Subject: Three-in-one radio toy, 100,000 a year

Hello,

We sell low-priced radio-controlled toys and want one set that a child can use in the air, on the floor and on a pond: a small quadcopter, a car and a boat that nest together. The child changes from one to the next by hand, without tools, and steers all three by radio. Please plan for 100,000 sets a year. It sits at the cheap end of the shelf, so cost matters more than anything except safety.

Put together, it must fit a space of 300 x 130 x 130 mm. The whole toy must weigh less than 70 g, so that it does little harm when it hits someone. The electrics run at 3.7 V and draw about 7 W on average, and one charge should give 0.08 hours of play. In the air we want thrust of at least 1.5 times the flying weight.

It will be used on smooth floors and calm fresh water. It must float upright at full throttle, stay afloat if the hull is holed or swamped, and take splashes. In flight it will bump into walls and fall about 2 m onto hard floors, so the propellers need a guard at the sides and above.

The battery may be reached only with a tool, and no screw may come loose when it is opened. Charging must work with the battery compartment shut.

We already buy the 2.4 GHz transmitter and the charging lead. The lead gives 5 V through a round DC plug, 2.0 mm outside and 0.6 mm inside.

Regards,
Product manager, outdoor toys

# The design

## What has to fly, roll and float

The 70 g limit and the low price rule the layout. My budget is 23 g for the quadcopter, 25 g for the car and 10 g for the hull. The hardest cases are full thrust high above the wheels or the water, a 2 m fall and four jammed rotors.

## One set of propellers for three vehicles

1. **The quadcopter drives everything.** Giving car and boat their own drives costs about 9.5 g each: two small motors 3 g, a cell 4.5 g, a board with wires 2 g. The toy would then weigh some 77 g, and the boat would need a shaft seal. Instead the quadcopter docks in the car, and the car sits in the hull.

2. **It stands upright in the dock.** Its four rotors should give about 0.4 N, an estimate still to be tested. Leaning at 45 degrees, they would push with only 0.28 N and lift with 0.28 N, which is 60% of the 0.47 N weight on the wheels. Upright, all the thrust pushes.

3. **Unequal thrust steers.** The port and starboard rotors are 35 mm apart. One pair alone gives 0.2 N x 17.5 mm = 3.5 N·mm of turning moment.

## Getting off the floor on one small cell

4. **Motors: 6 x 12 mm coreless, direct drive.** They run free at 60,000 rpm, and their 2 ohm winding takes 3.7 / 2 = 1.85 A at stall, about 1.09 mN·m. At 39,000 rpm that leaves 1.09 x (1 - 39/60) = 0.38 mN·m; the propeller needs about 0.35, an estimate. Below about 3.6 V the motor can't hold that speed, so a part-used cell gives less thrust. The bushes in the can are the only bearings.

5. **Propellers: 31 mm, in PP.** On a 35 mm pitch their tips pass 4 mm apart. The 0.76 mm bore is pressed on the 0.8 mm shaft, with limits that keep it 0.02 to 0.08 mm tight.

6. **Cell: one of 160 mAh.** 7 W / 3.7 V = 1.9 A, and 0.16 / 1.9 = 0.084 h; 150 mAh would give 0.079 h, just short. A second cell would double the time, but at 27.8 g the thrust ratio falls to 40 / 27.8 = 1.44, below the target. Four stalled rotors draw 7.4 A; the cell's bursts and its plug allow 9 A.

7. **Body: two ABS mouldings.** The lower one holds the motors in pods, the board and the cell bay. The upper one traps the motors and closes with four screws.

8. **Cage: two nylon (PA6) mouldings.** A hoop on eight struts clips round the pods, and its band stands 5.6 mm outside the propeller tips. A ring on four spokes covers the top. Two pieces let the propellers go on between them.

## A car that follows the push

9. **Front wheels on a castor.** On a fixed front axle, the turn would have to drag the nose sideways: with one pair pulling, about 0.29 N rests on that axle, and 0.29 x 0.3 friction x 78 mm wheelbase = 6.8 N·mm, more than the 3.5 available. The castor swings 35 degrees each way to a stop.

10. **One wheel of each pair runs free,** so that the two sides can turn at different speeds. Wheels and castor are acetal on 1.5 mm stainless pins, which suits wet use without grease.

11. **Front axle far forward.** Thrust acts 53.5 mm above the floor, so it shifts the load forward by 0.4 x 53.5 / 0.47 = 46 mm. I estimate the centre of mass 52 mm behind the front axle. Running straight, that leaves 6 mm, but a fresh cell gives 4.2 V and more thrust, so it isn't shown that the car stays down. At full lock the castor moves its wheels 14 x sin 35° = 8 mm to one side, and at full thrust the car is likely to tip. Before release the thrust on wheels must be capped, or the front axle set further forward and its wheels wider apart; both cases are then to be tested.

12. **Tray and shell.** An open PP frame carries wheels, dock socket and shell. The shell is PVC sheet, 0.25 mm after forming. A moulded shell would have several times that wall, and weight.

## A hull that cannot fill and sink

13. **Bead foam, about 32 g/l.** A thin hollow hull sinks once it is holed. Some 316 cm³ of foam displaces 316 g of water against a toy of under 70 g. It weighs 316 x 0.032 = 10 g. Density must be held: at 150 g/l the hull alone would weigh 47 g.

14. **V bottom with a level flat** 23 mm wide, on which the boat stands ashore. Full thrust acts about 75 mm above the water's drag and moves the buoyancy forward by 0.4 x 75 / 0.57 = 53 mm, so the hull runs on well ahead of the car.

## Coming apart in a child's hands

15. **Car in hull.** The tray has at least 0.2 mm of play in the pocket. Four foam pads, squeezed 0.4 mm, grip it. A hook at the stern takes a finger.

16. **Dock in car, quadcopter in dock.** The dock's post clicks into the tray. Two ABS fingers hook over the quadcopter's waist and open 1.7 mm each, with about 6 N. At the hooks' 45 degrees that is some 12 N to pull off before friction, against 0.4 N of thrust. A key allows one way round only.

## Wires and water

Each motor's two leads rise through a channel in its pod to the board. Colours mark the two directions of rotation. The cell's leads end in a keyed plug. A quarter-wave aerial curls under the canopy. The board is lacquered.

## Making 100,000 sets

- Hull: moulded bead foam, closed floor, drafted pocket.
- Tray, dock, castor, wheels, bodies, door, cage and propellers: injection moulded. Walls are drafted, and most clips need no slide; slides are kept for the castor's bearing, the dock's notches, and the lower body's tongue slot and pod ledges.
- Shell: vacuum formed, then trimmed on a router.
- Axle and pins: cold headed and knurled.
- Board: four layers, soldered and lacquered. Sponge pad: die cut.
- Bought: motors, cell, plug and sockets, switch, screws.

## Assembly and service

1. Build the castor with its wheels, and pin it to the tray.
2. Fit the rear axle and wheels, then tuck the shell under the tray's tabs. Press the car into the hull.
3. Press the motors into the lower body, like hands on each diagonal.
4. Seat the board, solder the leads, and screw on the upper body.
5. Fit sponge, cell, plug and door.
6. Push on the hoop, then the propellers, then the dome.
7. Clip on the dock and plug it into the car.

One screw gives access to the cell; until it has its retaining ring, it might be wound right out of the door. To charge, the child undocks the quadcopter, because its socket faces down when docked.

## Against the brief

The model doesn't yet include the changes required below before release: it still has the open cage, the door screw with no retaining ring and the longer boss, and the narrow front axle of point 11, with no cap on the thrust shown.

- **Space:** met, 261 x 114 x 118 mm.
- **Under 70 g:** estimated at 55 to 60 g; to be weighed.
- **Thrust 1.5 times weight:** about 1.7 estimated with the open cage; to be tested with the closer bars, and on a part-used cell.
- **3.7 V, 7 W:** voltage met; the average power is to be tested.
- **0.08 h:** 0.084 h calculated, a margin of only 5%; to be tested. A cell of 180 mAh would give 0.18 / 1.9 = 0.095 h, but it needs a larger bay.
- **Changing by hand:** no tools needed; forces to be tested.
- **Afloat when holed or swamped:** met, as the foam displaces 316 g of water against under 70 g.
- **Upright at full throttle:** to be tested. I estimate the metacentric height falls from 22 mm at rest to 9 mm.
- **2 m falls:** to be tested.
- **Guard:** met for flat walls and floors, missed for fingers: one can easily pass between the spokes and touch a propeller. Before release the cage needs bars too close together for a child's finger, above and at the sides; their weight and the thrust they block are to be worked out.
- **Splashes:** to be tested. The body is not watertight, and a ducking may stop the motors.
- **Battery behind a tool:** met. **Charging shut:** the socket is outside the battery door; to be tested with the lead's plug.
- **No loose screw:** missed. The screw can't drop out of the door, but it might be wound back out through the thread that it cut there. A retaining ring on the screw, behind the door, must block that way before release, at the cost of one more part and a shorter boss, as the boss now ends against the door. The door slides 1.5 mm home, so room for the screw and ring to go in with it is to be worked out.
- **Charging lead:** the socket matches the 2.0 x 0.6 mm plug, but its axis lies only 2.6 mm above the front of the cell bay, so the room for the plug's grip is to be tested. **Transmitter:** the board carries a 2.4 GHz radio; pairing, and steering on floor and water, to be tested.
- **Volume:** the processes chosen suit 100,000 a year; mould cavities and cycle times are to be worked out. **Cost:** not costed yet; this stays open and must be settled before release.
- **Other weak spot:** at full thrust most of the car's load rests on front wheels only 9 mm apart, so hard turns may tip it until the thrust is capped or that axle changed, as in point 11.

design.py (build123d, millimetres) builds the pieces and their assembly, and ends with product, the parts list, where each made piece names the folder of its shop programs. Its other words: bodies: what moves as one, the first standing still; joins: how the copies of a body hold; joints: a tree, each at 0 in the pose drawn; holds_by: the pair that keeps a setting, or hand, or load; flexible: thin and springy; stops: copies that meet at the end of a range; followers: pushed along until they touch; cables: drawn only; order: each copy with the way it comes from, and how far; show: about six seconds of the product at work; comes_out: pulls right out; limbs: a latch, tab or flap that bends as part of its piece; yearly: how many are made in a year; spec: the ratings, loads, sizes and flows of such a product; drives: what moves each axis; balances: it walks, flies, swims or balances; tolerances: datums, sizes and fits that matter, by piece. Part 1 of 2:

FILE: design.py
"""Three-in-one RC toy: a caged quadcopter, docked upright in a car, which sits in a foam hull."""
import functools
import math
from itertools import accumulate

from build123d import *


LOW = (Align.CENTER, Align.CENTER, Align.MIN)
HIGH = (Align.CENTER, Align.CENTER, Align.MAX)
SIDES = (-1, 1)

# Hull, car and dock are drawn with the bow toward -x, port toward -y and the flat of the bottom at KEEL_Z; BOAT stands them on the floor.
KEEL_Z = 4
BOAT = Plane((0, 0, -KEEL_Z), x_dir=(0, 1, 0), z_dir=(0, 0, 1))

# ---- Hull
RIM_Z = 46
RIM_ROUND = 2.5
HULL_DRAFT = 2
CHINE_ROUND = 4
# From keel to chine: share of the way out, and of the way up for a plain V and for a full, round bilge
BILGE = [(0, 0, 0), (0.12, 0.06, 0.05), (0.3, 0.26, 0.17), (0.55, 0.53, 0.33), (0.8, 0.79, 0.62), (1, 1, 1)]
# Stations from stem to stern: x and half breadth of the rim, height of the chine, x and half breadth of the flat bottom, fullness of the bilge
HULL_STATIONS = [(-127.5, 0, 35, -71, 0, 0), (-125.5, 4.5, 35, -70, 1.8, 0), (-117, 12.5, 34.5, -66, 4.5, 0), (-102.5, 25, 33.5, -59, 7.5, 0),
                 (-83, 38, 31.5, -49, 10, 0.1), (-62, 47.5, 29.5, -36, 11.5, 0.4), (-32, 55.5, 28, -16, 11.5, 0.7), (0, 57, 26.5, 6, 11, 0.8),
                 (45, 55.5, 25, 40, 9, 0.7), (85, 56.5, 24, 68, 7, 0.6), (111, 55.5, 23.5, 86, 5, 0.5), (125, 48, 23, 96, 4, 0.5),
                 (131.5, 31, 22.5, 100, 2.5, 0.5), (133.5, 0, 22, 101, 0, 0.5)]
SEAM_Z, SEAM_HEIGHT = 43.3, 0.25  # the ridge that the mould's parting leaves under the rim
POCKET = [(-69, 0), (-67.5, 17), (-62, 32), (-50, 43), (-32, 48.5), (-4, 50.5), (35, 49), (79, 49.5), (106, 49.3), (119.5, 42.5), (125, 27), (127, 0)]
LEDGE_Z = 38.5  # the tray stands on this ledge
LEDGE_WIDTH = 4
WELL = [(10, -52, 92, 0.17), (18, -58, 109, 0.62)]  # it follows the bilge: z, its two ends, and its share of the pocket's breadth
WELL_KNUCKLE_Z = 29
GRIP_STATIONS, GRIP_WIDTH, GRIP_SQUEEZE = (5, 7), 20, 0.4  # four pads on the pocket's wall grip the tray
FOREDECK_SINK = 2.5
FOREDECK_TIP, FOREDECK_SIDE, FOREDECK_CORNER, FOREDECK_BACK = (-121.5, 0), (-95, 23.5), (-66, 39.5), (-76.5, 0)
DECK_VENTS = [(-114, 0), (-100, 0), (-100, 14), (-100, -14), (-83, 0), (-83, 13), (-83, -13), (-81, 26), (-81, -26)]
BOTTOM_VENTS = [(-112, 5), (-94, 4), (-90, 23), (-72, 6), (-69, 26), (-70, 39), (-48, 16), (-50, 39), (-32, 41), (-25, 50), (-8, 46), (8, 49),
                (25, 42), (45, 48), (65, 42), (85, 48), (105, 42)]
VENT_PIP_D, VENT_PIP_HEIGHT, VENT_RADIUS = 0.8, 0.25, 1.3

# ---- Car shell
SHELL_WALL = 0.25  # after forming
FLANGE_Z = 40.5  # underside
FLANGE_INSET = 2.2  # from the pocket's outline
BODY_NOSE, BODY_TAIL, BODY_HALF = -58.5, 116.5, 40  # both ends are blunt Vs
BODY_FLANK = [(-50, 31), (-38, 35.5), (-22, 39.3), (-5, 40), (20, 38.5), (50, 38.5), (80, 40), (100, 39.3), (110, 37)]
BODY_LEAN = 11
CORNER_ROUND, SHOULDER_ROUND = 3.5, 1.5
SKIRT = [(-2.2, FLANGE_Z), (-0.5, 41.8), (1, 44.5)]  # the blend from the flange into the body: inset, z
# Top of the body: x, then its height at each of DECK_LINES
DECK_LINES = (0, 12, 24, 34, 44)
DECK = [(-68, 43, 43, 42, 40.5, 38), (-52, 48.7, 48.6, 48.1, 46, 42.1), (-36, 53.6, 53.8, 54.3, 52.4, 47.4), (-20, 56.5, 56.6, 57.5, 56, 51.4),
        (-4, 58, 58, 58.2, 56.5, 52), (12, 59, 59, 58.5, 56.5, 52), (28, 59.9, 59.9, 59.4, 56.5, 50.7), (44, 60, 60, 59.5, 56.3, 48.8),
        (60, 60.1, 60.1, 59.6, 56.2, 48.1), (76, 60.5, 60.5, 60, 57.5, 49), (92, 60.2, 60.2, 59.9, 57.6, 50.3), (108, 60.6, 60.6, 60.3, 58, 51.5),
        (124, 64, 64, 63.5, 61, 54)]
CABIN_BASE_Z, CABIN_BASE_HALF, CABIN_LEAN = 50, 35, 35
# Windscreen, roof and fastback: x, height in the middle, fall at 2 mm beyond CABIN_BASE_HALF
ROOF = [(-36, 50.5, 6), (-22, 57.4, 6), (-8, 63, 5.7), (6, 67, 4.4), (20, 69.2, 3.6), (34, 69.4, 3.6), (48, 68, 3.8), (62, 65.9, 4.1), (76, 63.6, 4.4), (90, 61.2, 4.7), (104, 58.7, 5)]
ROOF_ROUND = 1.5
TROUGH = [(20, 72), (22.5, 57), (25.5, 54), (28, 44), (48, 44), (52.5, 49), (57.5, 72)]
TROUGH_ROUND = 2
WINDOW_X, WINDOW_HALF, WINDOW_ROUND = (29.5, 54), 29.5, 4
RECESS_X, RECESS_HALF = 68.5, 20.5  # the window runs on aft, round the dock's post and the lower feet
ARCHES_X = (-11, 91)
ARCH_R, ARCH_Z, ARCH_Y, ARCH_LEAN, ARCH_ROUND = 13.5, 39.5, 41.5, 10, 1.2
ARCH_DEPTH, ARCH_FLARE = 12, 16

# ---- Tray: an open frame whose rim shows round the shell
TRAY_PLAY = 0.2  # in the pocket, all round
TRAY_RIM_Z, TRAY_RIM_INSET = 43.3, 1.8
TRAY_WALL = 0.8
TRAY_PARTING = FLANGE_Z - TRAY_WALL
TRAY_LEDGE_INSET = 4.9
TAB_STATIONS = (2, 5, 7, 10)  # the points of POCKET that carry a tab
TAB_WIDTH, TAB_REACH, TAB_GAP = 4, 4.4, 0.2
LIFT_WIDTH, LIFT_Z, LIFT_WALL, LIFT_LIP = 14, 50.5, 1.2, 3  # the hook at the stern by which a finger lifts the car out
CASTOR_X, SOCKET_X = -30, 62  # the rear axle lies under the dock's socket
CROSS_X, BEAMS_X = (CASTOR_X, 14), (SOCKET_X - 9.5, SOCKET_X + 9.5)  # two cross members, and two deep beams that carry the socket
RAIL_Y, RAIL_END_Y, RAIL_WIDTH = 28, 11, 2.6  # aft of the beams the rails close in on the hook
WEB_Z, BEAM_Z, RIB_Z, BEAM_WALL = 37.7, 34, 45, 1  # undersides of the shallow and the deep webs, and top of the ribs over them
WEB_INSET, FRAME_FOOT_INSET, RIB_HALF = 5.5, 8, 34  # each member ends in a foot that stands on the hull's ledge
AXLE_Z, AXLE_D, AXLE_CHAMFER, AXLE_PLAY, END_PLAY = 36.5, 1.5, 0.2, 0.25, 0.4
AXLE_HEAD_D, AXLE_HEAD_HEIGHT, AXLE_HEAD_PLAY = 2.6, 0.6, 0.1
BLOCK_LENGTH, BLOCK_WIDTH = 4.6, 4.4  # axle bearings
WHEEL_D, WHEEL_WIDTH, WHEEL_HUB_D, WHEEL_WALL, WHEEL_SPOKES = 15, 3, 3.6, 0.9, 5
WHEEL_HUB_LENGTH, WHEEL_PRESS = 3.6, 0.02  # on the knurl
CASTOR_WHEEL_Y = (BLOCK_WIDTH + END_PLAY) / 2
WHEEL_Y = RAIL_Y + CASTOR_WHEEL_Y
AXLE_LENGTH, CASTOR_PIN_LENGTH = (2 * (y + WHEEL_HUB_LENGTH) + AXLE_HEAD_PLAY for y in (WHEEL_Y, CASTOR_WHEEL_Y))  # under the head
CASTOR_TRAIL, CASTOR_SWING = 14, 35  # the front wheels swivel, so that unequal thrust steers the car
CASTOR_Z, CASTOR_HUB_D, CASTOR_ARM, CASTOR_WING = 33.8, 4.4, (2.2, 2.8), 1.1
PIVOT_Z = (CASTOR_Z + WHEEL_HUB_LENGTH, CASTOR_Z + CASTOR_PIN_LENGTH - END_PLAY)  # ends of the kingpin's boss
STOP_R, STOP_D = 5, 2  # the post that the castor's wings meet
SOCKET_BASE, SOCKET_Z, SOCKET_TOP, SOCKET_WALL = 38.2, 39.5, 52, 1.1  # underside, floor, mouth and wall of the dock's socket
CATCH_Z, CATCH_ROOT_Z, CATCH_WIDTH, CATCH_SLIT, CATCH_DEPTH = 50.6, 43, 4.4, 0.8, 0.5  # its two spring catches

# ---- Quadcopter, as it flies: z up from the seam of its body, the nose toward -y
QUAD_X, QUAD_Z = 44, 82.5
QUAD = Plane((QUAD_X, 0, QUAD_Z), x_dir=(0, -1, 0), z_dir=(-1, 0, 0))
WALL = 1
MOTOR_PITCH = 35
ARM = MOTOR_PITCH / math.sqrt(2)
ARM_ANGLES = (45, 135, 225, 315)  # docked: upper port, upper starboard, lower starboard, lower port
BLADE_ANGLES = (43, 38, 5, -52)
TURNS = (1, -1, 1, -1)  # anticlockwise or clockwise, seen from above
WAIST, ARM_HALF = 13, 3.3
CANOPY = [(0, 0, 0), (2, 0.35, 0.2), (4.5, 1.6, 0.85), (7.2, 4, 1.9)]  # z, and how far waist and arms have drawn in
CANOPY_Z, CANOPY_CROWN, CANOPY_ROUND = 6.8, 90, 1.5
TUB_DEPTH = 2.8
MOTOR_D, MOTOR_LENGTH, MOTOR_FACE_Z = 6, 12, 5.4
MOTOR_RPM, MOTOR_OHMS = 60000, 2  # without load at 3.7 V; of the winding
MOTOR_SHAFT_D, MOTOR_SHAFT_OUT, MOTOR_NOSE_D = 0.8, 4, 2.2
MOTOR_PRESS, MOTOR_GRIP, MOTOR_END_PLAY = 0.06, 2.9, 0.2
MOTOR_SEAT_LIMITS = (-0.04, 0.04)  # on the seat's diameter, so that every pod grips its can
POD_D, POD_BAND_D, POD_BAND_Z, POD_FLOOR_Z = 8, 9.2, 1.8, -9
BARB_HEIGHT, BARB_WIDTH, BARB_Z = 0.4, 2.2, -7  # on each pod; the cage's collar snaps over it
CAP_Z = MOTOR_FACE_Z + MOTOR_END_PLAY + WALL
CAP_WINDOW_WIDTH, CAP_WINDOW_R, CAP_WINDOW_Z = 1.8, 2.4, 4.4
CHANNEL_WIDTH, CHANNEL_REACH = 2.2, 4.2  # way for the motor's leads
FOOT_D, FOOT_TIP_D, FOOT_Z = 3.6, 2.4, -17
SCREW_R, SCREW_D, SCREW_LENGTH, PILOT_D, CLEAR_D, BOSS_D = 17, 1.4, 6, 1.1, 1.6, 3.1
BAY_HALF_WIDTH, BAY_HALF_LENGTH, BAY_TOP_Z, BELLY_Z = 9.8, 17.5, -0.3, -14
RIDE_X, RIDE_Y, RIDE_Z, RIDE_WALL, RAMP_Z = 13.8, 3.4, 3, 1.2, -12  # ribs on the waist: the dock's fingers ride up them and hook over their tops
DOOR_Z, DOOR_WALL, DOOR_PLAY, TONGUE_WIDTH = -11.6, 1.2, 0.2, 6  # inner face of the door
DOOR_SCREW, DOOR_SCREW_LENGTH = (6, -15), 6
DOOR_NECK_D, DOOR_NECK_LENGTH, DOOR_HOLE_D = 1, 2, 1.1  # the screw's thread cuts its way through the door, and might be wound back out that way until a ring behind the door blocks it
CELL_SIZE, CELL_Y, CELL_BOARD = (16.5, 23.5, 7.5), 4.25, 2.5  # a pouch of 7.5 x 16.5 x 21 with its protection board
CELL_STOP_SIZE, CELL_STOP_Y = (3.4, 1.05, 6), -8.55  # two stops, beside the socket and the leads
PAD_SIZE, PAD_ROUND, PAD_SQUEEZED = (12, 14, 2), 1, 1.3  # soft sponge, which presses with about 2.5 N
BOARD_SIZE, BOARD_THICKNESS, BOARD_CORNER = 22.8, 0.8, 1.3
PIN_R, PIN_D, PIN_HOLE_D, REST_WIDTH = 13.6, 1, 1.1, 1.4  # the board's corner rests
LEAD_HOLE_R, LEAD_HOLE_SPREAD, LEAD_HOLE_D = 11.9, 2.5, 0.6
PLUS_SIDES = (1, -1, 1, -1)  # the side of each arm on which its motor's plus lead runs
SWITCH_Y, SWITCH_SIZE, SWITCH_TRAVEL, LEVER_SIZE = 9.3, (6.7, 2.6, 1.4), 1.5, (1.3, 3, 0.8)  # MSK-12C02, off as drawn
SOCKET_AT, SOCKET_SIZE, SOCKET_PITCH, SOCKET_HOLE_D = (-2.4, -10.1), (6.2, 3.2, 4.8), 2.2, 1.1  # BT2.0, two round pins of 1 mm
PLUG_SIZE, PLUG_DEPTH = (5, 2, 6.4), 3.2  # BT2.0
JACK_AT, JACK_SIZE, JACK_PLUG = (1.7, -9.8), (3.4, 6.2, 3), (2, 0.6)  # at the nose, for the charging lead's DC plug 2.0 x 0.6
EYE_X, EYE_SIZE = 5.1, 1.2  # openings for the nose lamps
AERIAL_AT = (-10.2, 0)

# ---- Propeller
HUB_D, HUB_Z, HUB_HEIGHT, HUB_BORE_DEPTH, HUB_PRESS = 3.2, 7, 5.8, 2.4, 0.04  # the shaft bottoms in the bore, which keeps the hub off the cap
HUB_BORE_LIMITS = (-0.04, 0.02)  # on the bore's diameter, so that every propeller is tight on its shaft
BLADE_Z, BLADE_EDGE, BLADE_NOSE = 2.4, 0.45, 0.25  # the flat underside, the trailing edge's thickness, and the nose's height as a share of the section's
# Radius, chord, pitch angle, thickness
BLADE = [(1, 2, 34, 0.9), (3.5, 2.9, 32, 0.9), (6.5, 4.3, 27, 0.85), (9.5, 5, 21, 0.8), (12.5, 4.7, 17, 0.8), (14.5, 3.5, 15, 0.75), (15.5, 1.6, 14, 0.7)]

# ---- Cage
HOOP_R, HOOP_WAIST_R, HOOP_Z, HOOP_HEIGHT, HOOP_WALL = 21.6, 46, 8.5, 2.6, 1
CORNER_R, CORNER_D = 48.5, 5
PEG_SIZE, PEG_LENGTH, PEG_PLAY = (1.6, 2.4), 4.2, 0.1  # along and across the spoke; the pegs are split and snap through the hoop
PEG_BARB, PEG_SLIT, PEG_ROOT = 0.35, (0.9, 1.3), 0.4  # the slit widens from its root, in the knob, to the tips
PIP_HEIGHT = 0.5  # each strut's end stands out of the hoop
STRUT_D, STRUT_SPLAY = 1.5, 52  # each side of its arm
STRUT = [(21.3, 8.6), (20.4, 4.5), (17.8, 0.5), (13.5, -1.9), (9, -3), (4.5, -3.9)]  # distance from the motor's axis, z
COLLAR_HEIGHT, COLLAR_WALL, COLLAR_PRESS, COLLAR_EAR = 4, 1.2, 0.09, 6
RING_R, RING_WIDTH, RING_HEIGHT = 7.4, 1.7, 2
SPOKE_D = 1.7
SPOKE = [(RING_R, 21), (20, 20.4), (32, 19.2), (41, 17), (45.8, 13.7), (48.4, 10.9)]  # distance from the middle, z
KNOB_D, KNOB_HEIGHT, KNOB_SLANT = 3.4, 2, 36  # flat on two sides, where the mould reaches down to the barbs

# ---- Dock, about the quadcopter's middle, with the hull's axes
DOCK_DRAFT = 0.6
DOCK_WALL = 1.5  # at the parting
PLATE_X, PLATE_HALF, PLATE_TOP = -BELLY_Z, 12, 12.5
SHELF_X, SHELF_HALF, SHELF_WALL, SHELF_GUSSET = 3, 5.5, 2, 7
KEY_X, KEY_WIDTH, KEY_HEIGHT, KEY_PLAY = 9.5, 1.6, 3.5, 0.3  # a rib on the shelf, which only the bay's nose has a slot for
FINGER_HALF_HEIGHT, FINGER_TIP_ROUND, FINGER_TIP_X, FINGER_HALF = 5.2, 2, -6, 14.3
HOOK_Y, FINGER_PRELOAD = 12.1, 0.3  # the hooks, sloped at 45 degrees, are drawn that far into the canopy's ribs
HOOK_X = HOOK_Y + FINGER_PRELOAD - RIDE_X - RIDE_Z
FINGER = [(PLATE_X, 11), (PLATE_X, 13), (PLATE_X - 1.2, FINGER_HALF), (HOOK_X + FINGER_HALF - HOOK_Y, FINGER_HALF), (HOOK_X, HOOK_Y), (HOOK_X - 0.7, HOOK_Y),
          (FINGER_TIP_X, HOOK_Y + 0.7), (FINGER_TIP_X, FINGER_HALF), (-2.6, FINGER_HALF + DOCK_WALL), (PLATE_X - 0.5, FINGER_HALF + DOCK_WALL),
          (PLATE_X + DOCK_WALL, 13.6), (PLATE_X + DOCK_WALL, 11)]
FIN = [(PLATE_X + 0.5, 17.5), (38, 17.5), (51, 0), (38, -16.5), (PLATE_X + 0.5, -16.5)]
FIN_ROUND = 1
POST_X = SOCKET_X - QUAD_X
POST_SIZE, POST_WALL = (2 * (POST_X - PLATE_X), 10), 2  # an I section, which runs on up the back of the plate
POST_PLAY, POST_PRESS, CRUSH_RIB = 0.1, 0.06, 0.7  # eight ribs in the socket take up the play
POST_FOOT = [size - 2 * (QUAD_Z - SOCKET_Z) * math.tan(math.radians(DOCK_DRAFT)) for size in POST_SIZE]


def slope(angle):
    return math.tan(math.radians(angle))


def ring(half, plan):
    """A smooth closed curve through the starboard points in half, bow to stern, and their mirror images; plan spaces them."""
    def both(points):
        return [*points, *((p[0], -p[1], *p[2:]) for p in points[-2:0:-1])]
    spots = both([p[:2] for p in plan])
    runs = [0, *accumulate(math.dist(a, b) for a, b in zip(spots, spots[1:] + spots[:1]))]
    return Wire([Edge.make_spline(both(half), periodic=True, parameters=runs)])


def moved_in(plan, insets):
    """The points of a half plan, each moved square to the outline toward its inside."""
    curve = ring([(p[0], p[1], 0) for p in plan], plan).edge()
    points = [Vector(p[0], p[1]) for p in plan]
    return [tuple(p + curve.tangent_at(p).cross(Vector(0, 0, inset)))[:2] for p, inset in zip(points, insets)]


def outline(plan, inset, z):
    return ring([(x, y, z) for x, y in moved_in(plan, [inset] * len(plan))], plan)


def drafted(plan, *levels):
    """A solid through the plan's outline at each (inset, z)."""
    return Solid.make_loft([outline(plan, inset, z) for inset, z in levels], ruled=True)


def on_pocket(stations):
    """Places at those points of the pocket's outline, on both sides; x points inward."""
    curve = outline(POCKET, 0, 0).edge()
    spots = [Vector(POCKET[k][0], side * POCKET[k][1]) for k in stations for side in SIDES]
    return [Location(Plane(p, x_dir=curve.tangent_at(p).cross(Vector(0, 0, 1)), z_dir=(0, 0, 1))) for p in spots]


def edges_between(faces, others):
    theirs = [e for f in others for e in f.edges()]
    return [e for f in faces for e in f.edges() if e in theirs]


@functools.cache
def hull_skin():
    """Upright topsides over a V bottom, which runs up into the raked stem."""
    chine = [(*p, row[2]) for p, row in zip(moved_in(HULL_STATIONS, [(RIM_Z - row[2]) * slope(HULL_DRAFT) for row in HULL_STATIONS]), HULL_STATIONS)]
    bottom = [ring([(kx + (x - kx) * out, ky + (y - ky) * out, KEEL_Z + (z - KEEL_Z) * (vee + fullness * (full - vee)))
                    for (x, y, z), (*_, kx, ky, fullness) in zip(chine, HULL_STATIONS)], HULL_STATIONS) for out, vee, full in BILGE]
    rim = outline(HULL_STATIONS, 0, RIM_Z)
    skin = Solid(Shell([Face(bottom[0]), *Shell.make_loft(bottom).faces(), *Shell.make_loft([bottom[-1], rim], ruled=True).faces(), Face(rim)]))
    _, vee, side, deck = skin.faces().sort_by(Axis.Z)
    skin = skin.fillet(CHINE_ROUND, edges_between([vee], [side]))
    return skin.fillet(RIM_ROUND, skin.faces().sort_by(Axis.Z)[-1].edges())


def foredeck(z):
    (tx, _), (sx, sy), (cx, cy) = FOREDECK_TIP, FOREDECK_SIDE, FOREDECK_CORNER
    with BuildSketch(Plane.XY.offset(z)) as deck:
        with BuildLine():
            for side in SIDES:
                ThreePointArc((tx, 0), (sx, side * sy), (cx, side * cy))
            ThreePointArc((cx, cy), FOREDECK_BACK, (cx, -cy))
        make_face()
        fillet(deck.vertices(), 1.5)
    return deck.sketch


def vent_marks(skin):
    """The rosettes of pips that the mould's steam vents leave on the foredeck and the bottom."""
    rosette = [Vector(), *(Vector(VENT_RADIUS, 0).rotate(Axis.Z, 60 * k) for k in range(6))]
    vee = skin.faces().sort_by(Axis.Z)[1]
    spots = [(Vector(x, y, RIM_Z - FOREDECK_SINK) + p, 1) for x, y in DECK_VENTS for p in rosette]
    spots += [(vee.find_intersection_points(Axis(Vector(x, side * y, -1) + p, (0, 0, 1)))[0][0], -1) for x, y in BOTTOM_VENTS for side in SIDES for p in rosette]
    return [Solid.make_cone(VENT_PIP_D / 2 + 0.1, VENT_PIP_D / 2 - 0.1, VENT_PIP_HEIGHT + 0.5, Plane(p - Vector(0, 0, way * 0.5), z_dir=(0, 0, way))) for p, way in spots]


def well_ring(z, bow, stern, share):
    along = (stern - bow) / (POCKET[-1][0] - POCKET[0][0])
    return ring([(bow + (x - POCKET[0][0]) * along, y * share, z) for x, y in POCKET], POCKET)


@functools.cache
def make_hull():
    lean = slope(HULL_DRAFT)
    pocket = drafted(POCKET, (0, LEDGE_Z), (-(RIM_Z + 1 - LEDGE_Z) * lean, RIM_Z + 1))
    well = Solid.make_loft([*(well_ring(*row) for row in WELL), outline(POCKET, LEDGE_WIDTH + (LEDGE_Z + 1 - WELL_KNUCKLE_Z) * lean, WELL_KNUCKLE_Z),
                            outline(POCKET, LEDGE_WIDTH, LEDGE_Z + 1)], ruled=True)
    side = (RIM_Z - SEAM_Z) * lean
    seam = drafted(HULL_STATIONS, (side + SEAM_HEIGHT, SEAM_Z - 0.7), (side - SEAM_HEIGHT, SEAM_Z), (side + SEAM_HEIGHT, SEAM_Z + 0.5))
    skin, deck = hull_skin(), foredeck(RIM_Z - FOREDECK_SINK)
    pips = vent_marks(skin)
    with BuildPart() as grip:
        face = TRAY_PLAY + GRIP_SQUEEZE
        with BuildSketch(Plane.XZ):
            Polygon((-1, LEDGE_Z - 1), (face + 0.05, LEDGE_Z - 1), (face - 0.05, TRAY_RIM_Z - 1), (-1, TRAY_RIM_Z + 2), align=None)
        extrude(amount=GRIP_WIDTH / 2, both=True)
    with BuildPart() as hull:
        add([skin, seam])
        add([pocket, well], mode=Mode.SUBTRACT)
        extrude(deck, FOREDECK_SINK + 1, dir=(0, 0, 1), taper=-10, mode=Mode.SUBTRACT)
        top = hull.faces().filter_by(Plane.XY).sort_by(Axis.Z)[-1]
        fillet([e for wire in top.inner_wires() for e in wire.edges()], RIM_ROUND - 0.5)
        with Locations(*on_pocket(GRIP_STATIONS)):
            add(grip.part)
        add(pips)
    return hull.part


def wheel_arch(x, side, wall):
    """The bulge on which a wheel is printed."""
    face = Plane((x, side * ARCH_Y, ARCH_Z), x_dir=(side, 0, 0), z_dir=(0, side, slope(ARCH_LEAN))).offset(-wall)
    arch = Solid.make_cone(ARCH_R - wall, ARCH_R - wall + ARCH_DEPTH * slope(ARCH_FLARE), ARCH_DEPTH, Plane(face.origin, x_dir=face.y_dir, z_dir=-face.z_dir))
    return arch.fillet(ARCH_ROUND - wall, [arch.edges().filter_by(GeomType.CIRCLE).sort_by(SortBy.RADIUS)[0]])


def under(curves, floor):
    """What lies between a surface lofted through the cross curves and a floor."""
    sections = []
    for curve in curves:
        a, b = curve @ 0, curve @ 1
        corners = [b, Vector(b.X, b.Y, floor), Vector(a.X, a.Y, floor), a]
        sections.append(Wire([curve, *(Edge.make_line(p, q) for p, q in zip(corners, corners[1:]))]))
    return Solid.make_loft(sections)


def body_plan(inset, z, radius):
    """The body's outline at that height, drawn in by inset."""
    middle, along = (BODY_NOSE + BODY_TAIL) / 2, 1 - 2 * inset / (BODY_TAIL - BODY_NOSE)
    flank = [(middle + (x - middle) * along, y * (1 - inset / BODY_HALF)) for x, y in BODY_FLANK]
    with BuildSketch(Plane.XY.offset(z)) as plan:
        with BuildLine():
            Line((BODY_NOSE + inset, 0), flank[0])
            Spline(*flank)
            Line(flank[-1], (BODY_TAIL - inset, 0))
            mirror(about=Plane.XZ)
        make_face()
        fillet(plan.vertices(), radius)
    return plan.sketch.wire()


@functools.cache
def car_body(wall):
    """The car's form, wall inside its outer skin, open downward."""
    floor, top = FLANGE_Z - 2 - wall, 74
    lines = [*(-y for y in DECK_LINES[:0:-1]), *DECK_LINES]
    deck = under([Edge.make_spline([(x, y, z - wall) for y, z in zip(lines, [*heights[:0:-1], *heights])]) for x, *heights in DECK], 30)
    walls = Solid.make_loft([body_plan(wall + (z - FLANGE_Z) * slope(BODY_LEAN), z, CORNER_ROUND - wall) for z in (floor, top - 8)], ruled=True)
    skirt = Solid.make_loft([body_plan(inset + wall, z - wall, CORNER_ROUND - inset - wall) for inset, z in SKIRT])
    body = (walls & deck).solid()
    body = body.fillet(SHOULDER_ROUND - wall, body.faces().sort_by(Axis.Z)[-1].edges())
    reach = CABIN_BASE_HALF + 2
    roof = under([Edge.make_three_point_arc((x, -reach, z - fall - wall), (x, 0, z - wall), (x, reach, z - fall - wall)) for x, z, fall in ROOF], 40)
    half = CABIN_BASE_HALF - wall / math.cos(math.radians(CABIN_LEAN))
    with BuildPart() as cabin:
        with BuildSketch(Plane.YZ.offset(ROOF[0][0] + 2)):
            with Locations((0, CABIN_BASE_Z)):
                Trapezoid(2 * half, top - CABIN_BASE_Z, 90 - CABIN_LEAN, align=(Align.CENTER, Align.MIN))
        extrude(amount=ROOF[-1][0] - ROOF[0][0] - 4)
        add(roof, mode=Mode.INTERSECT)
        glass = cabin.faces().sort_by(SortBy.AREA).filter_by(GeomType.PLANE, reverse=True)[-1]
        fillet([e for e in glass.edges() if abs(e.center().Y) > 10], ROOF_ROUND - wall)
    with BuildSketch(Plane.XZ) as trough:
        Polygon(*TROUGH, align=None)
        fillet([v for v in trough.vertices() if v.Y < TROUGH[0][1]], TROUGH_ROUND)
        if wall:
            offset(amount=wall)
    arches = [wheel_arch(x, side, wall) for x in ARCHES_X for side in SIDES]
    with BuildPart() as car:
        add([body, skirt, cabin.part, *arches])
        extrude(trough.sketch, 50, both=True, mode=Mode.SUBTRACT)
        split(bisect_by=Plane.XY.offset(FLANGE_Z - 1 if wall else FLANGE_Z + SHELL_WALL / 2))
    return car.part


@functools.cache
def make_car_shell():
    flange = Face(outline(POCKET, FLANGE_INSET, FLANGE_Z))
    outside, inside = car_body(0), car_body(SHELL_WALL)
    with BuildPart() as shell:
        extrude(flange, SHELL_WALL, dir=(0, 0, 1))
        add(outside)
        add(inside, mode=Mode.SUBTRACT)
        with BuildSketch(Plane.XY.offset(FLANGE_Z + 1)):
            with Locations((WINDOW_X[0], 0)):
                for end, half in ((WINDOW_X[1], WINDOW_HALF), (RECESS_X, RECESS_HALF)):
                    RectangleRounded(end - WINDOW_X[0], 2 * half, WINDOW_ROUND, align=(Align.MIN, Align.CENTER))
        extrude(amount=30, mode=Mode.SUBTRACT)
    return shell.part


def tab_window():
    """The opening under a tab, through which the mould forms it; x points inward from the pocket's outline."""
    with BuildPart() as window:
        with Locations((TRAY_RIM_INSET - 0.25, 0, FLANGE_Z + SHELL_WALL + TAB_GAP)):
            Box(TRAY_LEDGE_INSET - TRAY_RIM_INSET + 0.8, TAB_WIDTH + 0.6, 2.6, align=(Align.MIN, Align.CENTER, Align.MAX))
    return window.part


def lift_window():
    """The room under the lip of the lifting hook, down through the ledge."""
    with BuildPart() as window:
        with BuildSketch(Plane((POCKET[-1][0] - TRAY_RIM_INSET + 0.15, 0, LIFT_Z - LIFT_WALL))):
            Rectangle(LIFT_LIP + 1, LIFT_WIDTH + 0.6, align=(Align.MAX, Align.CENTER))
        extrude(amount=LEDGE_Z - 0.2 - LIFT_Z + LIFT_WALL, taper=-0.6)
    return window.part


def axle_slot(side, way):
    """Half of a bearing: the outer half is open downward (way -1), the inner half upward (way 1)."""
    r, run = (AXLE_D + AXLE_PLAY) / 2, 4.5
    with BuildPart() as slot:
        with BuildSketch(Plane((SOCKET_X, side * RAIL_Y, AXLE_Z), x_dir=(1, 0, 0), z_dir=(0, -1, 0))):
            with BuildLine():
                ThreePointArc((-r, 0), (0, -way * r), (r, 0))
                Polyline((r, 0), (r + run * slope(1), way * run), (-r - run * slope(1), way * run), (-r, 0))
            make_face()
        extrude(amount=BLOCK_WIDTH / 2 + 0.2, dir=(0, -way * side, 0))
    return slot.part


def post_half(z):
    """Half the post's thickness, fore and aft, at that height."""
    return POST_FOOT[0] / 2 + (z - SOCKET_Z) * slope(DOCK_DRAFT)


def post_room(inset):
    """The taper of the dock's post where it stands in the tray's socket."""
    with BuildPart() as room:
        with BuildSketch(Plane((SOCKET_X, 0, SOCKET_Z))):
            Rectangle(*(size - 2 * inset for size in POST_FOOT))
        extrude(amount=SOCKET_TOP - SOCKET_Z, taper=-DOCK_DRAFT)
    return room.part


def catch_band():
    """The slice of the socket, fore and aft, in which its two catches stand."""
    with BuildPart() as band:
        with BuildSketch(Plane((SOCKET_X, 0, BEAM_Z - 1))):
            Rectangle(POST_SIZE[0] + 6, CATCH_WIDTH + 2 * (CATCH_Z - BEAM_Z) * slope(1))
        extrude(amount=SOCKET_TOP - BEAM_Z + 2, taper=1)
    return band.part


def between_catches(upper):
    """The room between the catches, above or below the crests of their noses."""
    wall, crest = post_half(CATCH_Z) + POST_PLAY, post_half(CATCH_Z) - CATCH_DEPTH
    side = [(crest, CATCH_Z), (crest, CATCH_Z + 0.2), (wall + 0.1, SOCKET_TOP)] if upper else [
        (wall + (CATCH_Z - BEAM_Z) * slope(0.6), BEAM_Z), (wall, CATCH_Z - wall + crest), (crest, CATCH_Z)]
    band = catch_band()
    with BuildPart() as room:
        with BuildSketch(Plane.XZ):
            Polygon(*((SOCKET_X + x, z) for x, z in side), *((SOCKET_X - x, z) for x, z in side[::-1]), align=None)
        extrude(amount=CATCH_WIDTH, both=True)
        add(band, mode=Mode.INTERSECT)
    return room.part


def socket_ends():
    """The two ends of the socket, wider than the post but for the ribs that bear on its flanges, and the slits that free the catches."""
    loose, tight, band = post_room(-POST_PLAY), post_room(POST_PRESS / 2), catch_band()
    with BuildPart() as ends:
        add(loose)
        with Locations((SOCKET_X, 0, SOCKET_Z)):
            with GridLocations(POST_FOOT[0] - 1.2, 0, 2, 1):
                Box(CRUSH_RIB, 30, 30, mode=Mode.SUBTRACT)
            with GridLocations(0, POST_FOOT[1] - 1.4, 1, 2):
                Box(30, CRUSH_RIB, 30, mode=Mode.SUBTRACT)
        add(tight)
        with BuildSketch(Plane((SOCKET_X, 0, SOCKET_TOP - 0.7))):  # lead-in
            Rectangle(*POST_FOOT)
        extrude(amount=0.7, taper=-35)
        with BuildSketch(Plane((SOCKET_X, 0, CATCH_ROOT_Z))):
            Rectangle(POST_SIZE[0] + 4, CATCH_WIDTH + 2 * CATCH_SLIT + 0.2)
        extrude(amount=SOCKET_TOP - CATCH_ROOT_Z, taper=-0.6)
        add(band, mode=Mode.SUBTRACT)
    return ends.part


def member(a, b, width, z):
    """The plan of a member of the frame, from a to b."""
    a, b = Vector(a), Vector(b)
    with BuildSketch(Plane((a.X, a.Y, z), x_dir=b - a, z_dir=(0, 0, 1))) as plan:
        with Locations((-0.3, 0)):
            Rectangle((b - a).length + 0.6, width, align=(Align.MIN, Align.CENTER))
    return plan.sketch


def rib(a, b, runs):
    """A rib on the frame from a to b, which rises to its height over the two runs at its ends."""
    a, b = Vector(a), Vector(b)
    length, height, plan = (b - a).length, RIB_Z - TRAY_PARTING, member(a, b, BEAM_WALL + 0.05, TRAY_PARTING)
    with BuildPart() as blade:
        extrude(plan, height, taper=0.6)
        with BuildSketch(Plane((a.X, a.Y, TRAY_PARTING), x_dir=b - a, z_dir=(b - a).cross(Vector(0, 0, 1)))):
            Polygon((0, 0), (length, 0), (length - runs[1], height), (runs[0], height), align=None)
        extrude(amount=BEAM_WALL, both=True, mode=Mode.INTERSECT)
    return blade.part


def tray_rim():
    """An upright wall with a rounded top and a lead-in at its foot, and inside it the ledge for the shell's flange."""
    def band(a, b):
        rings = [outline(POCKET, *point) for point in sorted((a, b))]
        return [Face(rings[0], rings[1:])] if a[1] == b[1] else Shell.make_loft(rings, ruled=True).faces()
    middle, r = (TRAY_PLAY + TRAY_RIM_INSET) / 2, (TRAY_RIM_INSET - TRAY_PLAY) / 2 - 0.05
    bead = [(middle - r * math.cos(math.radians(angle)), TRAY_RIM_Z - r + r * math.sin(math.radians(angle))) for angle in range(0, 181, 30)]
    profile = [bead[-1], (TRAY_RIM_INSET, FLANGE_Z), (TRAY_LEDGE_INSET, FLANGE_Z), (TRAY_LEDGE_INSET, TRAY_PARTING), (TRAY_RIM_INSET - 0.1, TRAY_PARTING),
               (TRAY_RIM_INSET - 0.15, LEDGE_Z), (TRAY_PLAY + 0.4, LEDGE_Z), (TRAY_PLAY, TRAY_PARTING), bead[0]]
    top = Shell.make_loft([outline(POCKET, *point) for point in bead]).faces()
    return Solid(Shell([*top, *(face for a, b in zip(profile, profile[1:]) for face in band(a, b))]))


def tray_frame():
    """Flat strips, which end in feet at the rim, with webs under them and ribs over them."""
    (bow, _), (stern, _) = POCKET[0], POCKET[-1]
    cross, beams = ([((x, -60), (x, 60)) for x in places] for places in (CROSS_X, BEAMS_X))
    rails = [((CASTOR_X, side * RAIL_Y), (BEAMS_X[1], side * RAIL_Y)) for side in SIDES]
    rails += [(knee, (stern, side * RAIL_END_Y)) for side, (_, knee) in zip(SIDES, rails)]
    spine = ((bow, 0), (CASTOR_X, 0))
    flats = [member(*line, RAIL_WIDTH, LEDGE_Z) for line in (*cross, *beams, *rails, spine)]
    webs = [(member(*line, BEAM_WALL, TRAY_PARTING), z) for lines, z in (([*cross, spine], WEB_Z), (beams + rails, BEAM_Z)) for line in lines]
    ribs = [rib((x, -RIB_HALF), (x, RIB_HALF), (8, 8)) for x in BEAMS_X]
    ribs += [rib((CASTOR_X, side * RIB_HALF), (CASTOR_X, side * CASTOR_HUB_D / 3), (14, 0)) for side in SIDES]
    ribs.append(rib((BODY_NOSE + 2, 0), (CASTOR_X - CASTOR_HUB_D / 3, 0), (20, 0)))
    slots = [axle_slot(side, way) for side in SIDES for way in SIDES]
    with BuildPart() as under:
        for plan, z in webs:
            extrude(plan, z - TRAY_PARTING, taper=0.6)
        add(drafted(POCKET, (WEB_INSET + 0.2, BEAM_Z - 1), (WEB_INSET, FLANGE_Z)), mode=Mode.INTERSECT)
    with BuildPart() as frame:
        for plan in flats:
            extrude(plan, FLANGE_Z - LEDGE_Z)
        add(drafted(POCKET, (TRAY_RIM_INSET / 2, LEDGE_Z - 1), (TRAY_RIM_INSET / 2, FLANGE_Z + 1)), mode=Mode.INTERSECT)
        add(drafted(POCKET, (FRAME_FOOT_INSET, LEDGE_Z - 1), (FRAME_FOOT_INSET, TRAY_PARTING)), mode=Mode.SUBTRACT)
        add([under.part, *ribs])
        with BuildSketch(Plane((SOCKET_X, 0, TRAY_PARTING)), mode=Mode.PRIVATE) as blocks:
            with GridLocations(0, 2 * RAIL_Y, 1, 2):
                Rectangle(BLOCK_LENGTH, BLOCK_WIDTH)
        extrude(blocks.sketch, TRAY_WALL)
        extrude(blocks.sketch, BEAM_Z - TRAY_PARTING, taper=0.6)
        add(slots, mode=Mode.SUBTRACT)
        with Locations((CASTOR_X, 0, TRAY_PARTING)):  # the kingpin's boss
            Cone(CASTOR_HUB_D / 2, CASTOR_HUB_D / 2 - 0.1, PIVOT_Z[1] - TRAY_PARTING, align=LOW)
            Cylinder(CASTOR_HUB_D / 2, TRAY_PARTING - PIVOT_Z[0], align=HIGH)
        with Locations((CASTOR_X, 0, PIVOT_Z[1])):
            Cylinder((AXLE_D + AXLE_PLAY) / 2, CASTOR_PIN_LENGTH, align=HIGH, mode=Mode.SUBTRACT)
            Cone(AXLE_D / 2, AXLE_D / 2 + 0.3, 0.3, align=HIGH, mode=Mode.SUBTRACT)
        with Locations((CASTOR_X - STOP_R, 0, TRAY_PARTING)):
            Cone(STOP_D / 2 - 0.08, STOP_D / 2 + 0.02, TRAY_PARTING - AXLE_Z + 1.5, align=HIGH)
    return frame.part


def tray_socket():
    """The socket for the dock's post, on two buttresses that bridge the beams."""
    tower = [size + 2 * (SOCKET_WALL + POST_PLAY + 0.15) for size in POST_FOOT]
    rooms, span = [*socket_ends().solids(), between_catches(True), between_catches(False)], BEAMS_X[1] - BEAMS_X[0]
    with BuildPart() as socket:
        with BuildSketch(Plane((SOCKET_X, 0, TRAY_PARTING)), mode=Mode.PRIVATE) as buttresses:
            with GridLocations(0, tower[1] - BEAM_WALL - 0.5, 1, 2):
                Rectangle(span, BEAM_WALL + 0.1)
        with BuildSketch(Plane((SOCKET_X, 0, TRAY_PARTING)), mode=Mode.PRIVATE) as plan:
            Rectangle(*tower)
        for end in (SOCKET_TOP - 2, SOCKET_BASE):
            extrude(buttresses.sketch, end - TRAY_PARTING, taper=0.6)
        with BuildSketch(Plane.XZ):
            Polygon((BEAMS_X[0], SOCKET_BASE), (BEAMS_X[1], SOCKET_BASE), (BEAMS_X[1], RIB_Z - 0.5), (SOCKET_X, RIB_Z + span / 2), (BEAMS_X[0], RIB_Z - 0.5), align=None)
        extrude(amount=tower[1], both=True, mode=Mode.INTERSECT)
        for end in (SOCKET_TOP, SOCKET_BASE):
            extrude(plan.sketch, end - TRAY_PARTING, taper=0.6)
        add(rooms, mode=Mode.SUBTRACT)
    return socket.part


@functools.cache
def make_tray():
    rim, frame, socket, window, lift = tray_rim(), tray_frame(), tray_socket(), tab_window(), lift_window()
    with BuildPart() as tab:
        nose = Plane((TAB_REACH, 0, FLANGE_Z + SHELL_WALL + TAB_GAP), x_dir=(0, 1, 0), z_dir=(1, 0, 0))
        with BuildSketch(nose):
            Circle(TAB_WIDTH / 2)
            split(bisect_by=Plane.XZ, keep=Keep.BOTTOM)
        extrude(amount=TRAY_RIM_INSET / 2 - TAB_REACH)
        split(bisect_by=Plane(nose.origin + Vector(0, 0, TRAY_WALL), z_dir=(1, 0, 1)), keep=Keep.BOTTOM)
    with BuildPart() as hook:
        with BuildSketch(Plane((POCKET[-1][0] - TRAY_PLAY - 0.25, 0, FLANGE_Z))):
            Rectangle(LIFT_WALL + LIFT_LIP + 0.2, LIFT_WIDTH, align=(Align.MAX, Align.CENTER))
        extrude(amount=LIFT_Z - FLANGE_Z, taper=0.6)
        fillet(hook.faces().sort_by(Axis.Z)[-1].edges(), 0.6)
    with BuildPart() as tray:
        add([rim, frame, socket, hook.part])
        add(lift, mode=Mode.SUBTRACT)
        with Locations(*on_pocket(TAB_STATIONS)):
            add(tab.part)
            add(window, mode=Mode.SUBTRACT)
    return tray.part


def castor_bore():
    with BuildPart() as bore:
        with Locations((CASTOR_TRAIL, 0, AXLE_Z)):
            Cylinder((AXLE_D + AXLE_PLAY) / 2, BLOCK_WIDTH, rotation=(90, 0, 0))
    return bore.part


def make_castor():
    """A hub on the kingpin, a trailing arm with the front axle's bearing, and two wings that meet the tray's stop post."""
    bore, seat = castor_bore(), (AXLE_D - WHEEL_PRESS) / 2
    with BuildPart() as castor:
        with BuildSketch(Plane.XY.offset(PIVOT_Z[0] - 0.3)):
            Rectangle(CASTOR_TRAIL, CASTOR_ARM[0], align=(Align.MIN, Align.CENTER))
            with Locations(*(Rot(0, 0, 180 + side * CASTOR_SWING) * Pos(0, side * (STOP_D + CASTOR_WING) / 2) for side in SIDES)):
                Rectangle(STOP_R + 1, CASTOR_WING, align=(Align.MIN, Align.CENTER))
        extrude(amount=-CASTOR_ARM[1])
        with Locations((CASTOR_TRAIL, 0, AXLE_Z)):
            Cylinder(CASTOR_HUB_D / 2, BLOCK_WIDTH, rotation=(90, 0, 0))
        add(bore, mode=Mode.SUBTRACT)
        with Locations((0, 0, PIVOT_Z[0])):
            Cylinder(CASTOR_HUB_D / 2, WHEEL_HUB_LENGTH, align=HIGH)
            Cylinder(seat, WHEEL_HUB_LENGTH, align=HIGH, mode=Mode.SUBTRACT)
            Cone(seat, seat + 0.3, 0.3, align=HIGH, mode=Mode.SUBTRACT)
    return castor.part


def roller(bore_d):
    """A spoked roller; its hub's inner face lies on z = 0."""
    start = (WHEEL_HUB_LENGTH - WHEEL_WIDTH)
    with BuildPart() as wheel:
        with BuildSketch(Plane.XY.offset(start)):
            Circle(WHEEL_D / 2)
            Circle(WHEEL_D / 2 - WHEEL_WALL, mode=Mode.SUBTRACT)
        extrude(amount=WHEEL_WIDTH)
        fillet(wheel.edges().filter_by(GeomType.CIRCLE).group_by(SortBy.RADIUS)[-1], 0.4)
        with BuildSketch(Plane.XY.offset(start + WHEEL_WIDTH / 2)):
            with PolarLocations((WHEEL_D + WHEEL_HUB_D - WHEEL_WALL) / 4 - 0.2, WHEEL_SPOKES):
                Rectangle((WHEEL_D - WHEEL_HUB_D - WHEEL_WALL) / 2 + 0.6, 1.2)
        extrude(amount=WHEEL_WALL / 2 + 0.1, both=True)
        Cylinder(WHEEL_HUB_D / 2, WHEEL_HUB_LENGTH, align=LOW)
        bore = bore_d / 2
        Cylinder(bore, WHEEL_HUB_LENGTH, align=LOW, mode=Mode.SUBTRACT)
        Cone(bore + 0.3, bore, 0.3, align=LOW, mode=Mode.SUBTRACT)
    return wheel.part


def make_fixed_wheel():
    return roller(AXLE_D - WHEEL_PRESS)


def make_free_wheel():
    """Runs on the axle under its head, so that the two sides turn apart in a bend."""
    return roller(AXLE_D + AXLE_PLAY)


def pin_profile(length):
    """Radius and height, from the knurled tip to the head."""
    r, head, top = AXLE_D / 2, AXLE_HEAD_D / 2, length + AXLE_HEAD_HEIGHT
    return [(0, 0), (r - AXLE_CHAMFER / 2, 0), (r, AXLE_CHAMFER), (r, length), (head, length), (head, top - AXLE_CHAMFER), (head - AXLE_CHAMFER, top), (0, top)]


def headed_pin(length):
    with BuildPart() as pin:
        with BuildSketch(Plane.XZ):
            Polygon(*pin_profile(length), align=None)
        revolve(axis=Axis.Z)
    return pin.part


def make_axle():
    return headed_pin(AXLE_LENGTH)


def make_castor_pin():
    """One is the castor's kingpin, another its axle."""
    return headed_pin(CASTOR_PIN_LENGTH)


def post_notch(side):
    """The ramped notch in a flange of the post, into which a catch of the socket springs."""
    face, z = post_half(CATCH_Z), CATCH_Z - QUAD_Z
    floor = face - CATCH_DEPTH
    with BuildPart() as notch:
        with BuildSketch(Plane.XZ):
            Polygon(*((POST_X + side * x, h) for x, h in ((floor, z), (face + 0.2, z - CATCH_DEPTH - 0.2), (face + 0.2, z + 1.7), (floor, z + 0.5))[::side]), align=None)
        extrude(amount=CATCH_WIDTH / 2 + 0.3, both=True)
    return notch.part


@functools.cache
def make_dock():
    """Back plate, two spring fingers, keyed shelf, post and fin, all drawn from the parting at z = 0."""
    shelf_z, notches = -BAY_HALF_LENGTH, [post_notch(side) for side in SIDES]
    with BuildPart() as fingers:
        with BuildSketch():
            Polygon(*FINGER[::-1], align=None)
        extrude(amount=FINGER_HALF_HEIGHT, taper=DOCK_DRAFT)
        mirror(about=Plane.XY)
        mirror(about=Plane.XZ)
        with BuildSketch(Plane.XZ) as side:
            with Locations((FINGER_TIP_X, 0)):
                Rectangle(30, 2 * FINGER_HALF_HEIGHT + 0.2, align=(Align.MIN, Align.CENTER))
            fillet(side.vertices().group_by(Axis.X)[0], FINGER_TIP_ROUND)
        extrude(amount=20, both=True, mode=Mode.INTERSECT)
    with BuildPart() as fin:
        with BuildSketch():
            with Locations((FIN[0][0], 0)):
                Rectangle(FIN[2][0], DOCK_WALL, align=(Align.MIN, Align.CENTER))
        extrude(amount=20, both=True, taper=DOCK_DRAFT)
        with BuildSketch(Plane.XZ) as blade:
            Polygon(*FIN, align=None)
            fillet([v for v in blade.vertices() if v.X > FIN[0][0] + 1], FIN_ROUND)
        extrude(amount=2, both=True, mode=Mode.INTERSECT)
    with BuildPart() as gusset:
        with BuildSketch(Plane((SHELF_X, 0, shelf_z - 1))):
            Rectangle(POST_X - SHELF_X, DOCK_WALL, align=(Align.MIN, Align.CENTER))
        extrude(amount=-SHELF_GUSSET - 2, taper=DOCK_DRAFT)
        with BuildSketch(Plane.XZ):
            Polygon((SHELF_X, shelf_z - 1), (PLATE_X + 1, shelf_z - SHELF_WALL - SHELF_GUSSET), (PLATE_X + 1, shelf_z - 1), align=None)
        extrude(amount=DOCK_WALL, both=True, mode=Mode.INTERSECT)
    with BuildPart() as dock:
        with BuildSketch(mode=Mode.PRIVATE) as plate:
            with Locations((PLATE_X, 0)):
                Rectangle(DOCK_WALL, 2 * PLATE_HALF, align=(Align.MIN, Align.CENTER))
        with BuildSketch(mode=Mode.PRIVATE) as post:
            with Locations((POST_X, 0)):
                Rectangle(*POST_SIZE)
                with GridLocations(0, POST_SIZE[1] + POST_WALL, 1, 2):
                    Rectangle(POST_SIZE[0] - 2 * POST_WALL, POST_SIZE[1], mode=Mode.SUBTRACT)
        for plan, foot in ((plate, shelf_z - SHELF_WALL), (post, SOCKET_Z - QUAD_Z)):
            extrude(plan.sketch, PLATE_TOP, taper=DOCK_DRAFT)
            extrude(plan.sketch, foot, taper=DOCK_DRAFT)
        with BuildSketch():  # a web from the fingers' roots to the post keeps the plate from bowing
            with Locations((PLATE_X + 0.5, 0)):
                Polygon((0, -FINGER_HALF), (POST_SIZE[0] - 1, -POST_SIZE[1] / 2 + 0.3), (POST_SIZE[0] - 1, POST_SIZE[1] / 2 - 0.3), (0, FINGER_HALF), align=None)
        extrude(amount=DOCK_WALL / 2, both=True)
        with Locations((SHELF_X, 0, shelf_z)):
            Box(PLATE_X + 0.6 - SHELF_X, 2 * SHELF_HALF, SHELF_WALL, align=(Align.MIN, Align.CENTER, Align.MAX))
        with BuildSketch(Plane((KEY_X, 0, shelf_z))):
            RectangleRounded(PLATE_X + 1.2 - KEY_X, KEY_WIDTH, 0.6, align=(Align.MIN, Align.CENTER))
        extrude(amount=KEY_HEIGHT, taper=DOCK_DRAFT)
        add([fingers.part, fin.part, gusset.part])
        add(notches, mode=Mode.SUBTRACT)
    return dock.part


def on_arms(radius, z=0.0, angles=ARM_ANGLES):
    """A place on each arm; its x points outward."""
    return [Rot(0, 0, angle) * Pos(radius, 0, z) for angle in angles]


def cross_outline(waist, arm_half, z):
    """The body's X: four hollow arcs between arms that end on the motors' axes."""
    edges = []
    for angle in ARM_ANGLES:
        turn = Rot(0, 0, angle)
        a, b, c, d = ((turn * Pos(*p, z)).position for p in ((ARM, -arm_half), (ARM, arm_half), (waist / math.sqrt(2),) * 2, (arm_half, ARM)))
        edges += [Edge.make_line(a, b), Edge.make_three_point_arc(b, c, d)]
    return Wire(edges)


@functools.cache
def canopy(wall):
    """The upper body's form, wall inside its outer skin."""
    rows = [cross_outline(WAIST - waist - wall * (1 + z / 24), ARM_HALF - arm - wall, z) for z, waist, arm in CANOPY]
    crown = Solid.make_sphere(CANOPY_CROWN - wall, Plane((0, 0, CANOPY_Z - CANOPY_CROWN), x_dir=(0, 0, -1), z_dir=(1, 0, 0)))
    form = (Solid.make_loft(rows) & crown).solid()
    creases = [e for e in form.faces().filter_by(GeomType.SPHERE)[0].edges() if e.length > 10]
    return form.fillet(CANOPY_ROUND - wall, creases)

def rim_notches():
    """Openings in the upper body's rim: the switch's lever at the tail, two lamps and the charging socket at the nose."""
    with BuildPart() as notches:
        with Locations((0, WAIST, 0)):
            Box(LEVER_SIZE[0] + SWITCH_TRAVEL + 0.4, 4, BOARD_THICKNESS + SWITCH_SIZE[2], align=LOW)
        with Locations(*((side * EYE_X, -WAIST, 0) for side in SIDES)):
            Box(EYE_SIZE, 4, BOARD_THICKNESS + EYE_SIZE, align=LOW)
        fillet([e for e in notches.edges().filter_by(Axis.Y) if e.center().Z > 0], 0.5)
        with Locations(JACK_AT):
            Box(JACK_SIZE[0] + 0.3, JACK_SIZE[1], BOARD_THICKNESS + JACK_SIZE[2] + 0.15, align=(Align.CENTER, Align.MAX, Align.MIN))
    return notches.part


def waist_ribs(profile, parting):
    """Two ribs on each side of the waist, drafted from that height."""
    with BuildPart() as ribs:
        with BuildSketch(Plane.XY.offset(parting)):
            with GridLocations(0, 2 * RIDE_Y, 1, 2):
                Rectangle(2 * RIDE_X + 2, RIDE_WALL)
        extrude(amount=-RAMP_Z, both=True, taper=0.6)
        with BuildSketch(Plane.XZ):
            Polygon(*profile, align=None)
            mirror(about=Plane.YZ)
        extrude(amount=RIDE_Y + RIDE_WALL, both=True, mode=Mode.INTERSECT)
    return ribs.part


def cap_bores():
    with BuildPart() as bores:
        with Locations(*on_arms(ARM)):
            Cone(MOTOR_D / 2 + 0.09, MOTOR_D / 2 + 0.02, CAP_Z - WALL, align=LOW)
            Cone(MOTOR_D / 2 + 0.4, MOTOR_D / 2, 0.4, align=LOW)
    return bores.part


@functools.cache
def make_upper_body():
    outside, room, middle, notches, bores = canopy(0), canopy(WALL), canopy(WALL / 2), rim_notches(), cap_bores()
    top = RIDE_Z + RIDE_X - HOOK_Y - 0.1
    catches = waist_ribs([(WAIST - 2, 0), (RIDE_X, 0), (RIDE_X, RIDE_Z), (HOOK_Y + 0.1, top), (WAIST - 2, top)], 0)
    with BuildPart() as cap:
        with BuildSketch(Plane.XZ) as profile:
            Polygon((0, 0), (POD_BAND_D / 2, 0), (POD_BAND_D / 2 - 0.05, POD_BAND_Z), (POD_D / 2 + 0.1, POD_BAND_Z + 0.5), (POD_D / 2, CAP_Z), (0, CAP_Z), align=None)
            fillet(profile.vertices().group_by(Axis.Y)[-1].sort_by(Axis.X)[-1], WALL)
        revolve(axis=Axis.Z)
        with BuildSketch(Plane.XY.offset(CAP_WINDOW_Z)):
            with PolarLocations(CAP_WINDOW_R, 3, -90, 270):
                Rectangle(3, CAP_WINDOW_WIDTH, align=(Align.MIN, Align.CENTER))
        extrude(amount=3, taper=-3, mode=Mode.SUBTRACT)
        with Locations((0, 0, MOTOR_FACE_Z - 0.5)):
            Cylinder(MOTOR_NOSE_D / 2 + 0.15, 2, align=LOW, mode=Mode.SUBTRACT)
    with BuildPart() as bosses:
        with Locations(*on_arms(SCREW_R)):
            Cone(BOSS_D / 2, BOSS_D / 2 + 0.07, CANOPY_Z, align=LOW)
        with BuildSketch(Plane.XY.offset(BOARD_THICKNESS)):  # ribs that hold the board down
            with Locations(*on_arms(PIN_R - 0.7)):
                Rectangle(SCREW_R - PIN_R, WALL, align=(Align.MIN, Align.CENTER))
        extrude(amount=CANOPY_Z, taper=-0.6)
        with BuildSketch(Plane((JACK_AT[0], JACK_AT[1] + JACK_SIZE[1] / 2 + 0.15, BOARD_THICKNESS + JACK_SIZE[2] / 2))):  # and one that backs the charging socket
            Rectangle(JACK_SIZE[0], WALL, align=(Align.CENTER, Align.MIN))
        extrude(amount=CANOPY_Z, taper=-0.6)
        add(middle, mode=Mode.INTERSECT)
    with BuildPart() as body:
        add([outside, catches])
        with Locations(*on_arms(ARM)):
            add(cap.part)
        add(room, mode=Mode.SUBTRACT)
        add([bores, notches], mode=Mode.SUBTRACT)
        add(bosses.part)
        with Locations(*on_arms(SCREW_R)):
            Cone(PILOT_D / 2 + 0.02, PILOT_D / 2 - 0.02, SCREW_LENGTH - TUB_DEPTH + 0.6, align=LOW, mode=Mode.SUBTRACT)
    return body.part


def pod_room():
    """The motor's seat, the room under it and the channel in which its leads rise to the arm; x points outward."""
    seat, rear = (MOTOR_D - MOTOR_PRESS) / 2, MOTOR_FACE_Z - MOTOR_LENGTH
    with BuildPart() as room:
        with BuildSketch(Plane.XZ):
            Polygon((0, 0), (0, POD_FLOOR_Z), (seat - 0.7, POD_FLOOR_Z), (seat - 0.6, rear), (seat, rear), (seat, rear + MOTOR_GRIP), (seat + 0.08, -0.3), (seat + 0.38, 0), align=None)
        revolve(axis=Axis.Z)
        with BuildSketch():
            Rectangle(CHANNEL_REACH + 0.1, CHANNEL_WIDTH + 0.2, align=(Align.MAX, Align.CENTER))
        extrude(amount=POD_FLOOR_Z, taper=0.6)
        Box(CHANNEL_REACH + WALL, CHANNEL_WIDTH + 0.4, TUB_DEPTH - WALL, align=(Align.MAX, Align.CENTER, Align.MAX))  # its mouth, into the arm
        with Locations((0, 0, POD_FLOOR_Z + 0.1)):
            Cone(0.55, FOOT_D / 2 - WALL, 4, align=HIGH)
    return room.part


def tub_room():
    with BuildPart() as room:
        add(Solid.make_loft([cross_outline(WAIST - WALL - lean, ARM_HALF - WALL - lean, z) for lean, z in ((0.04, WALL - TUB_DEPTH), (0, 0))]))
        with Locations(*on_arms(ARM)):
            Cone(POD_D / 2 + 0.4, POD_D / 2 + 0.2, 10, mode=Mode.SUBTRACT)
    return room.part


def socket_window():
    with BuildPart() as window:
        with Locations((*SOCKET_AT, -1)):
            Box(SOCKET_SIZE[0] + 0.6, SOCKET_SIZE[1] + 0.3, TUB_DEPTH - 1, align=HIGH)
    return window.part


def tongue_slot():
    with BuildPart() as slot:
        with Locations((0, BAY_HALF_LENGTH - WALL - 0.4, DOOR_Z + 0.1)):
            Box(TONGUE_WIDTH + 2 * DOOR_PLAY, 3, DOOR_WALL + 0.2, align=(Align.CENTER, Align.MIN, Align.MAX))
    return slot.part
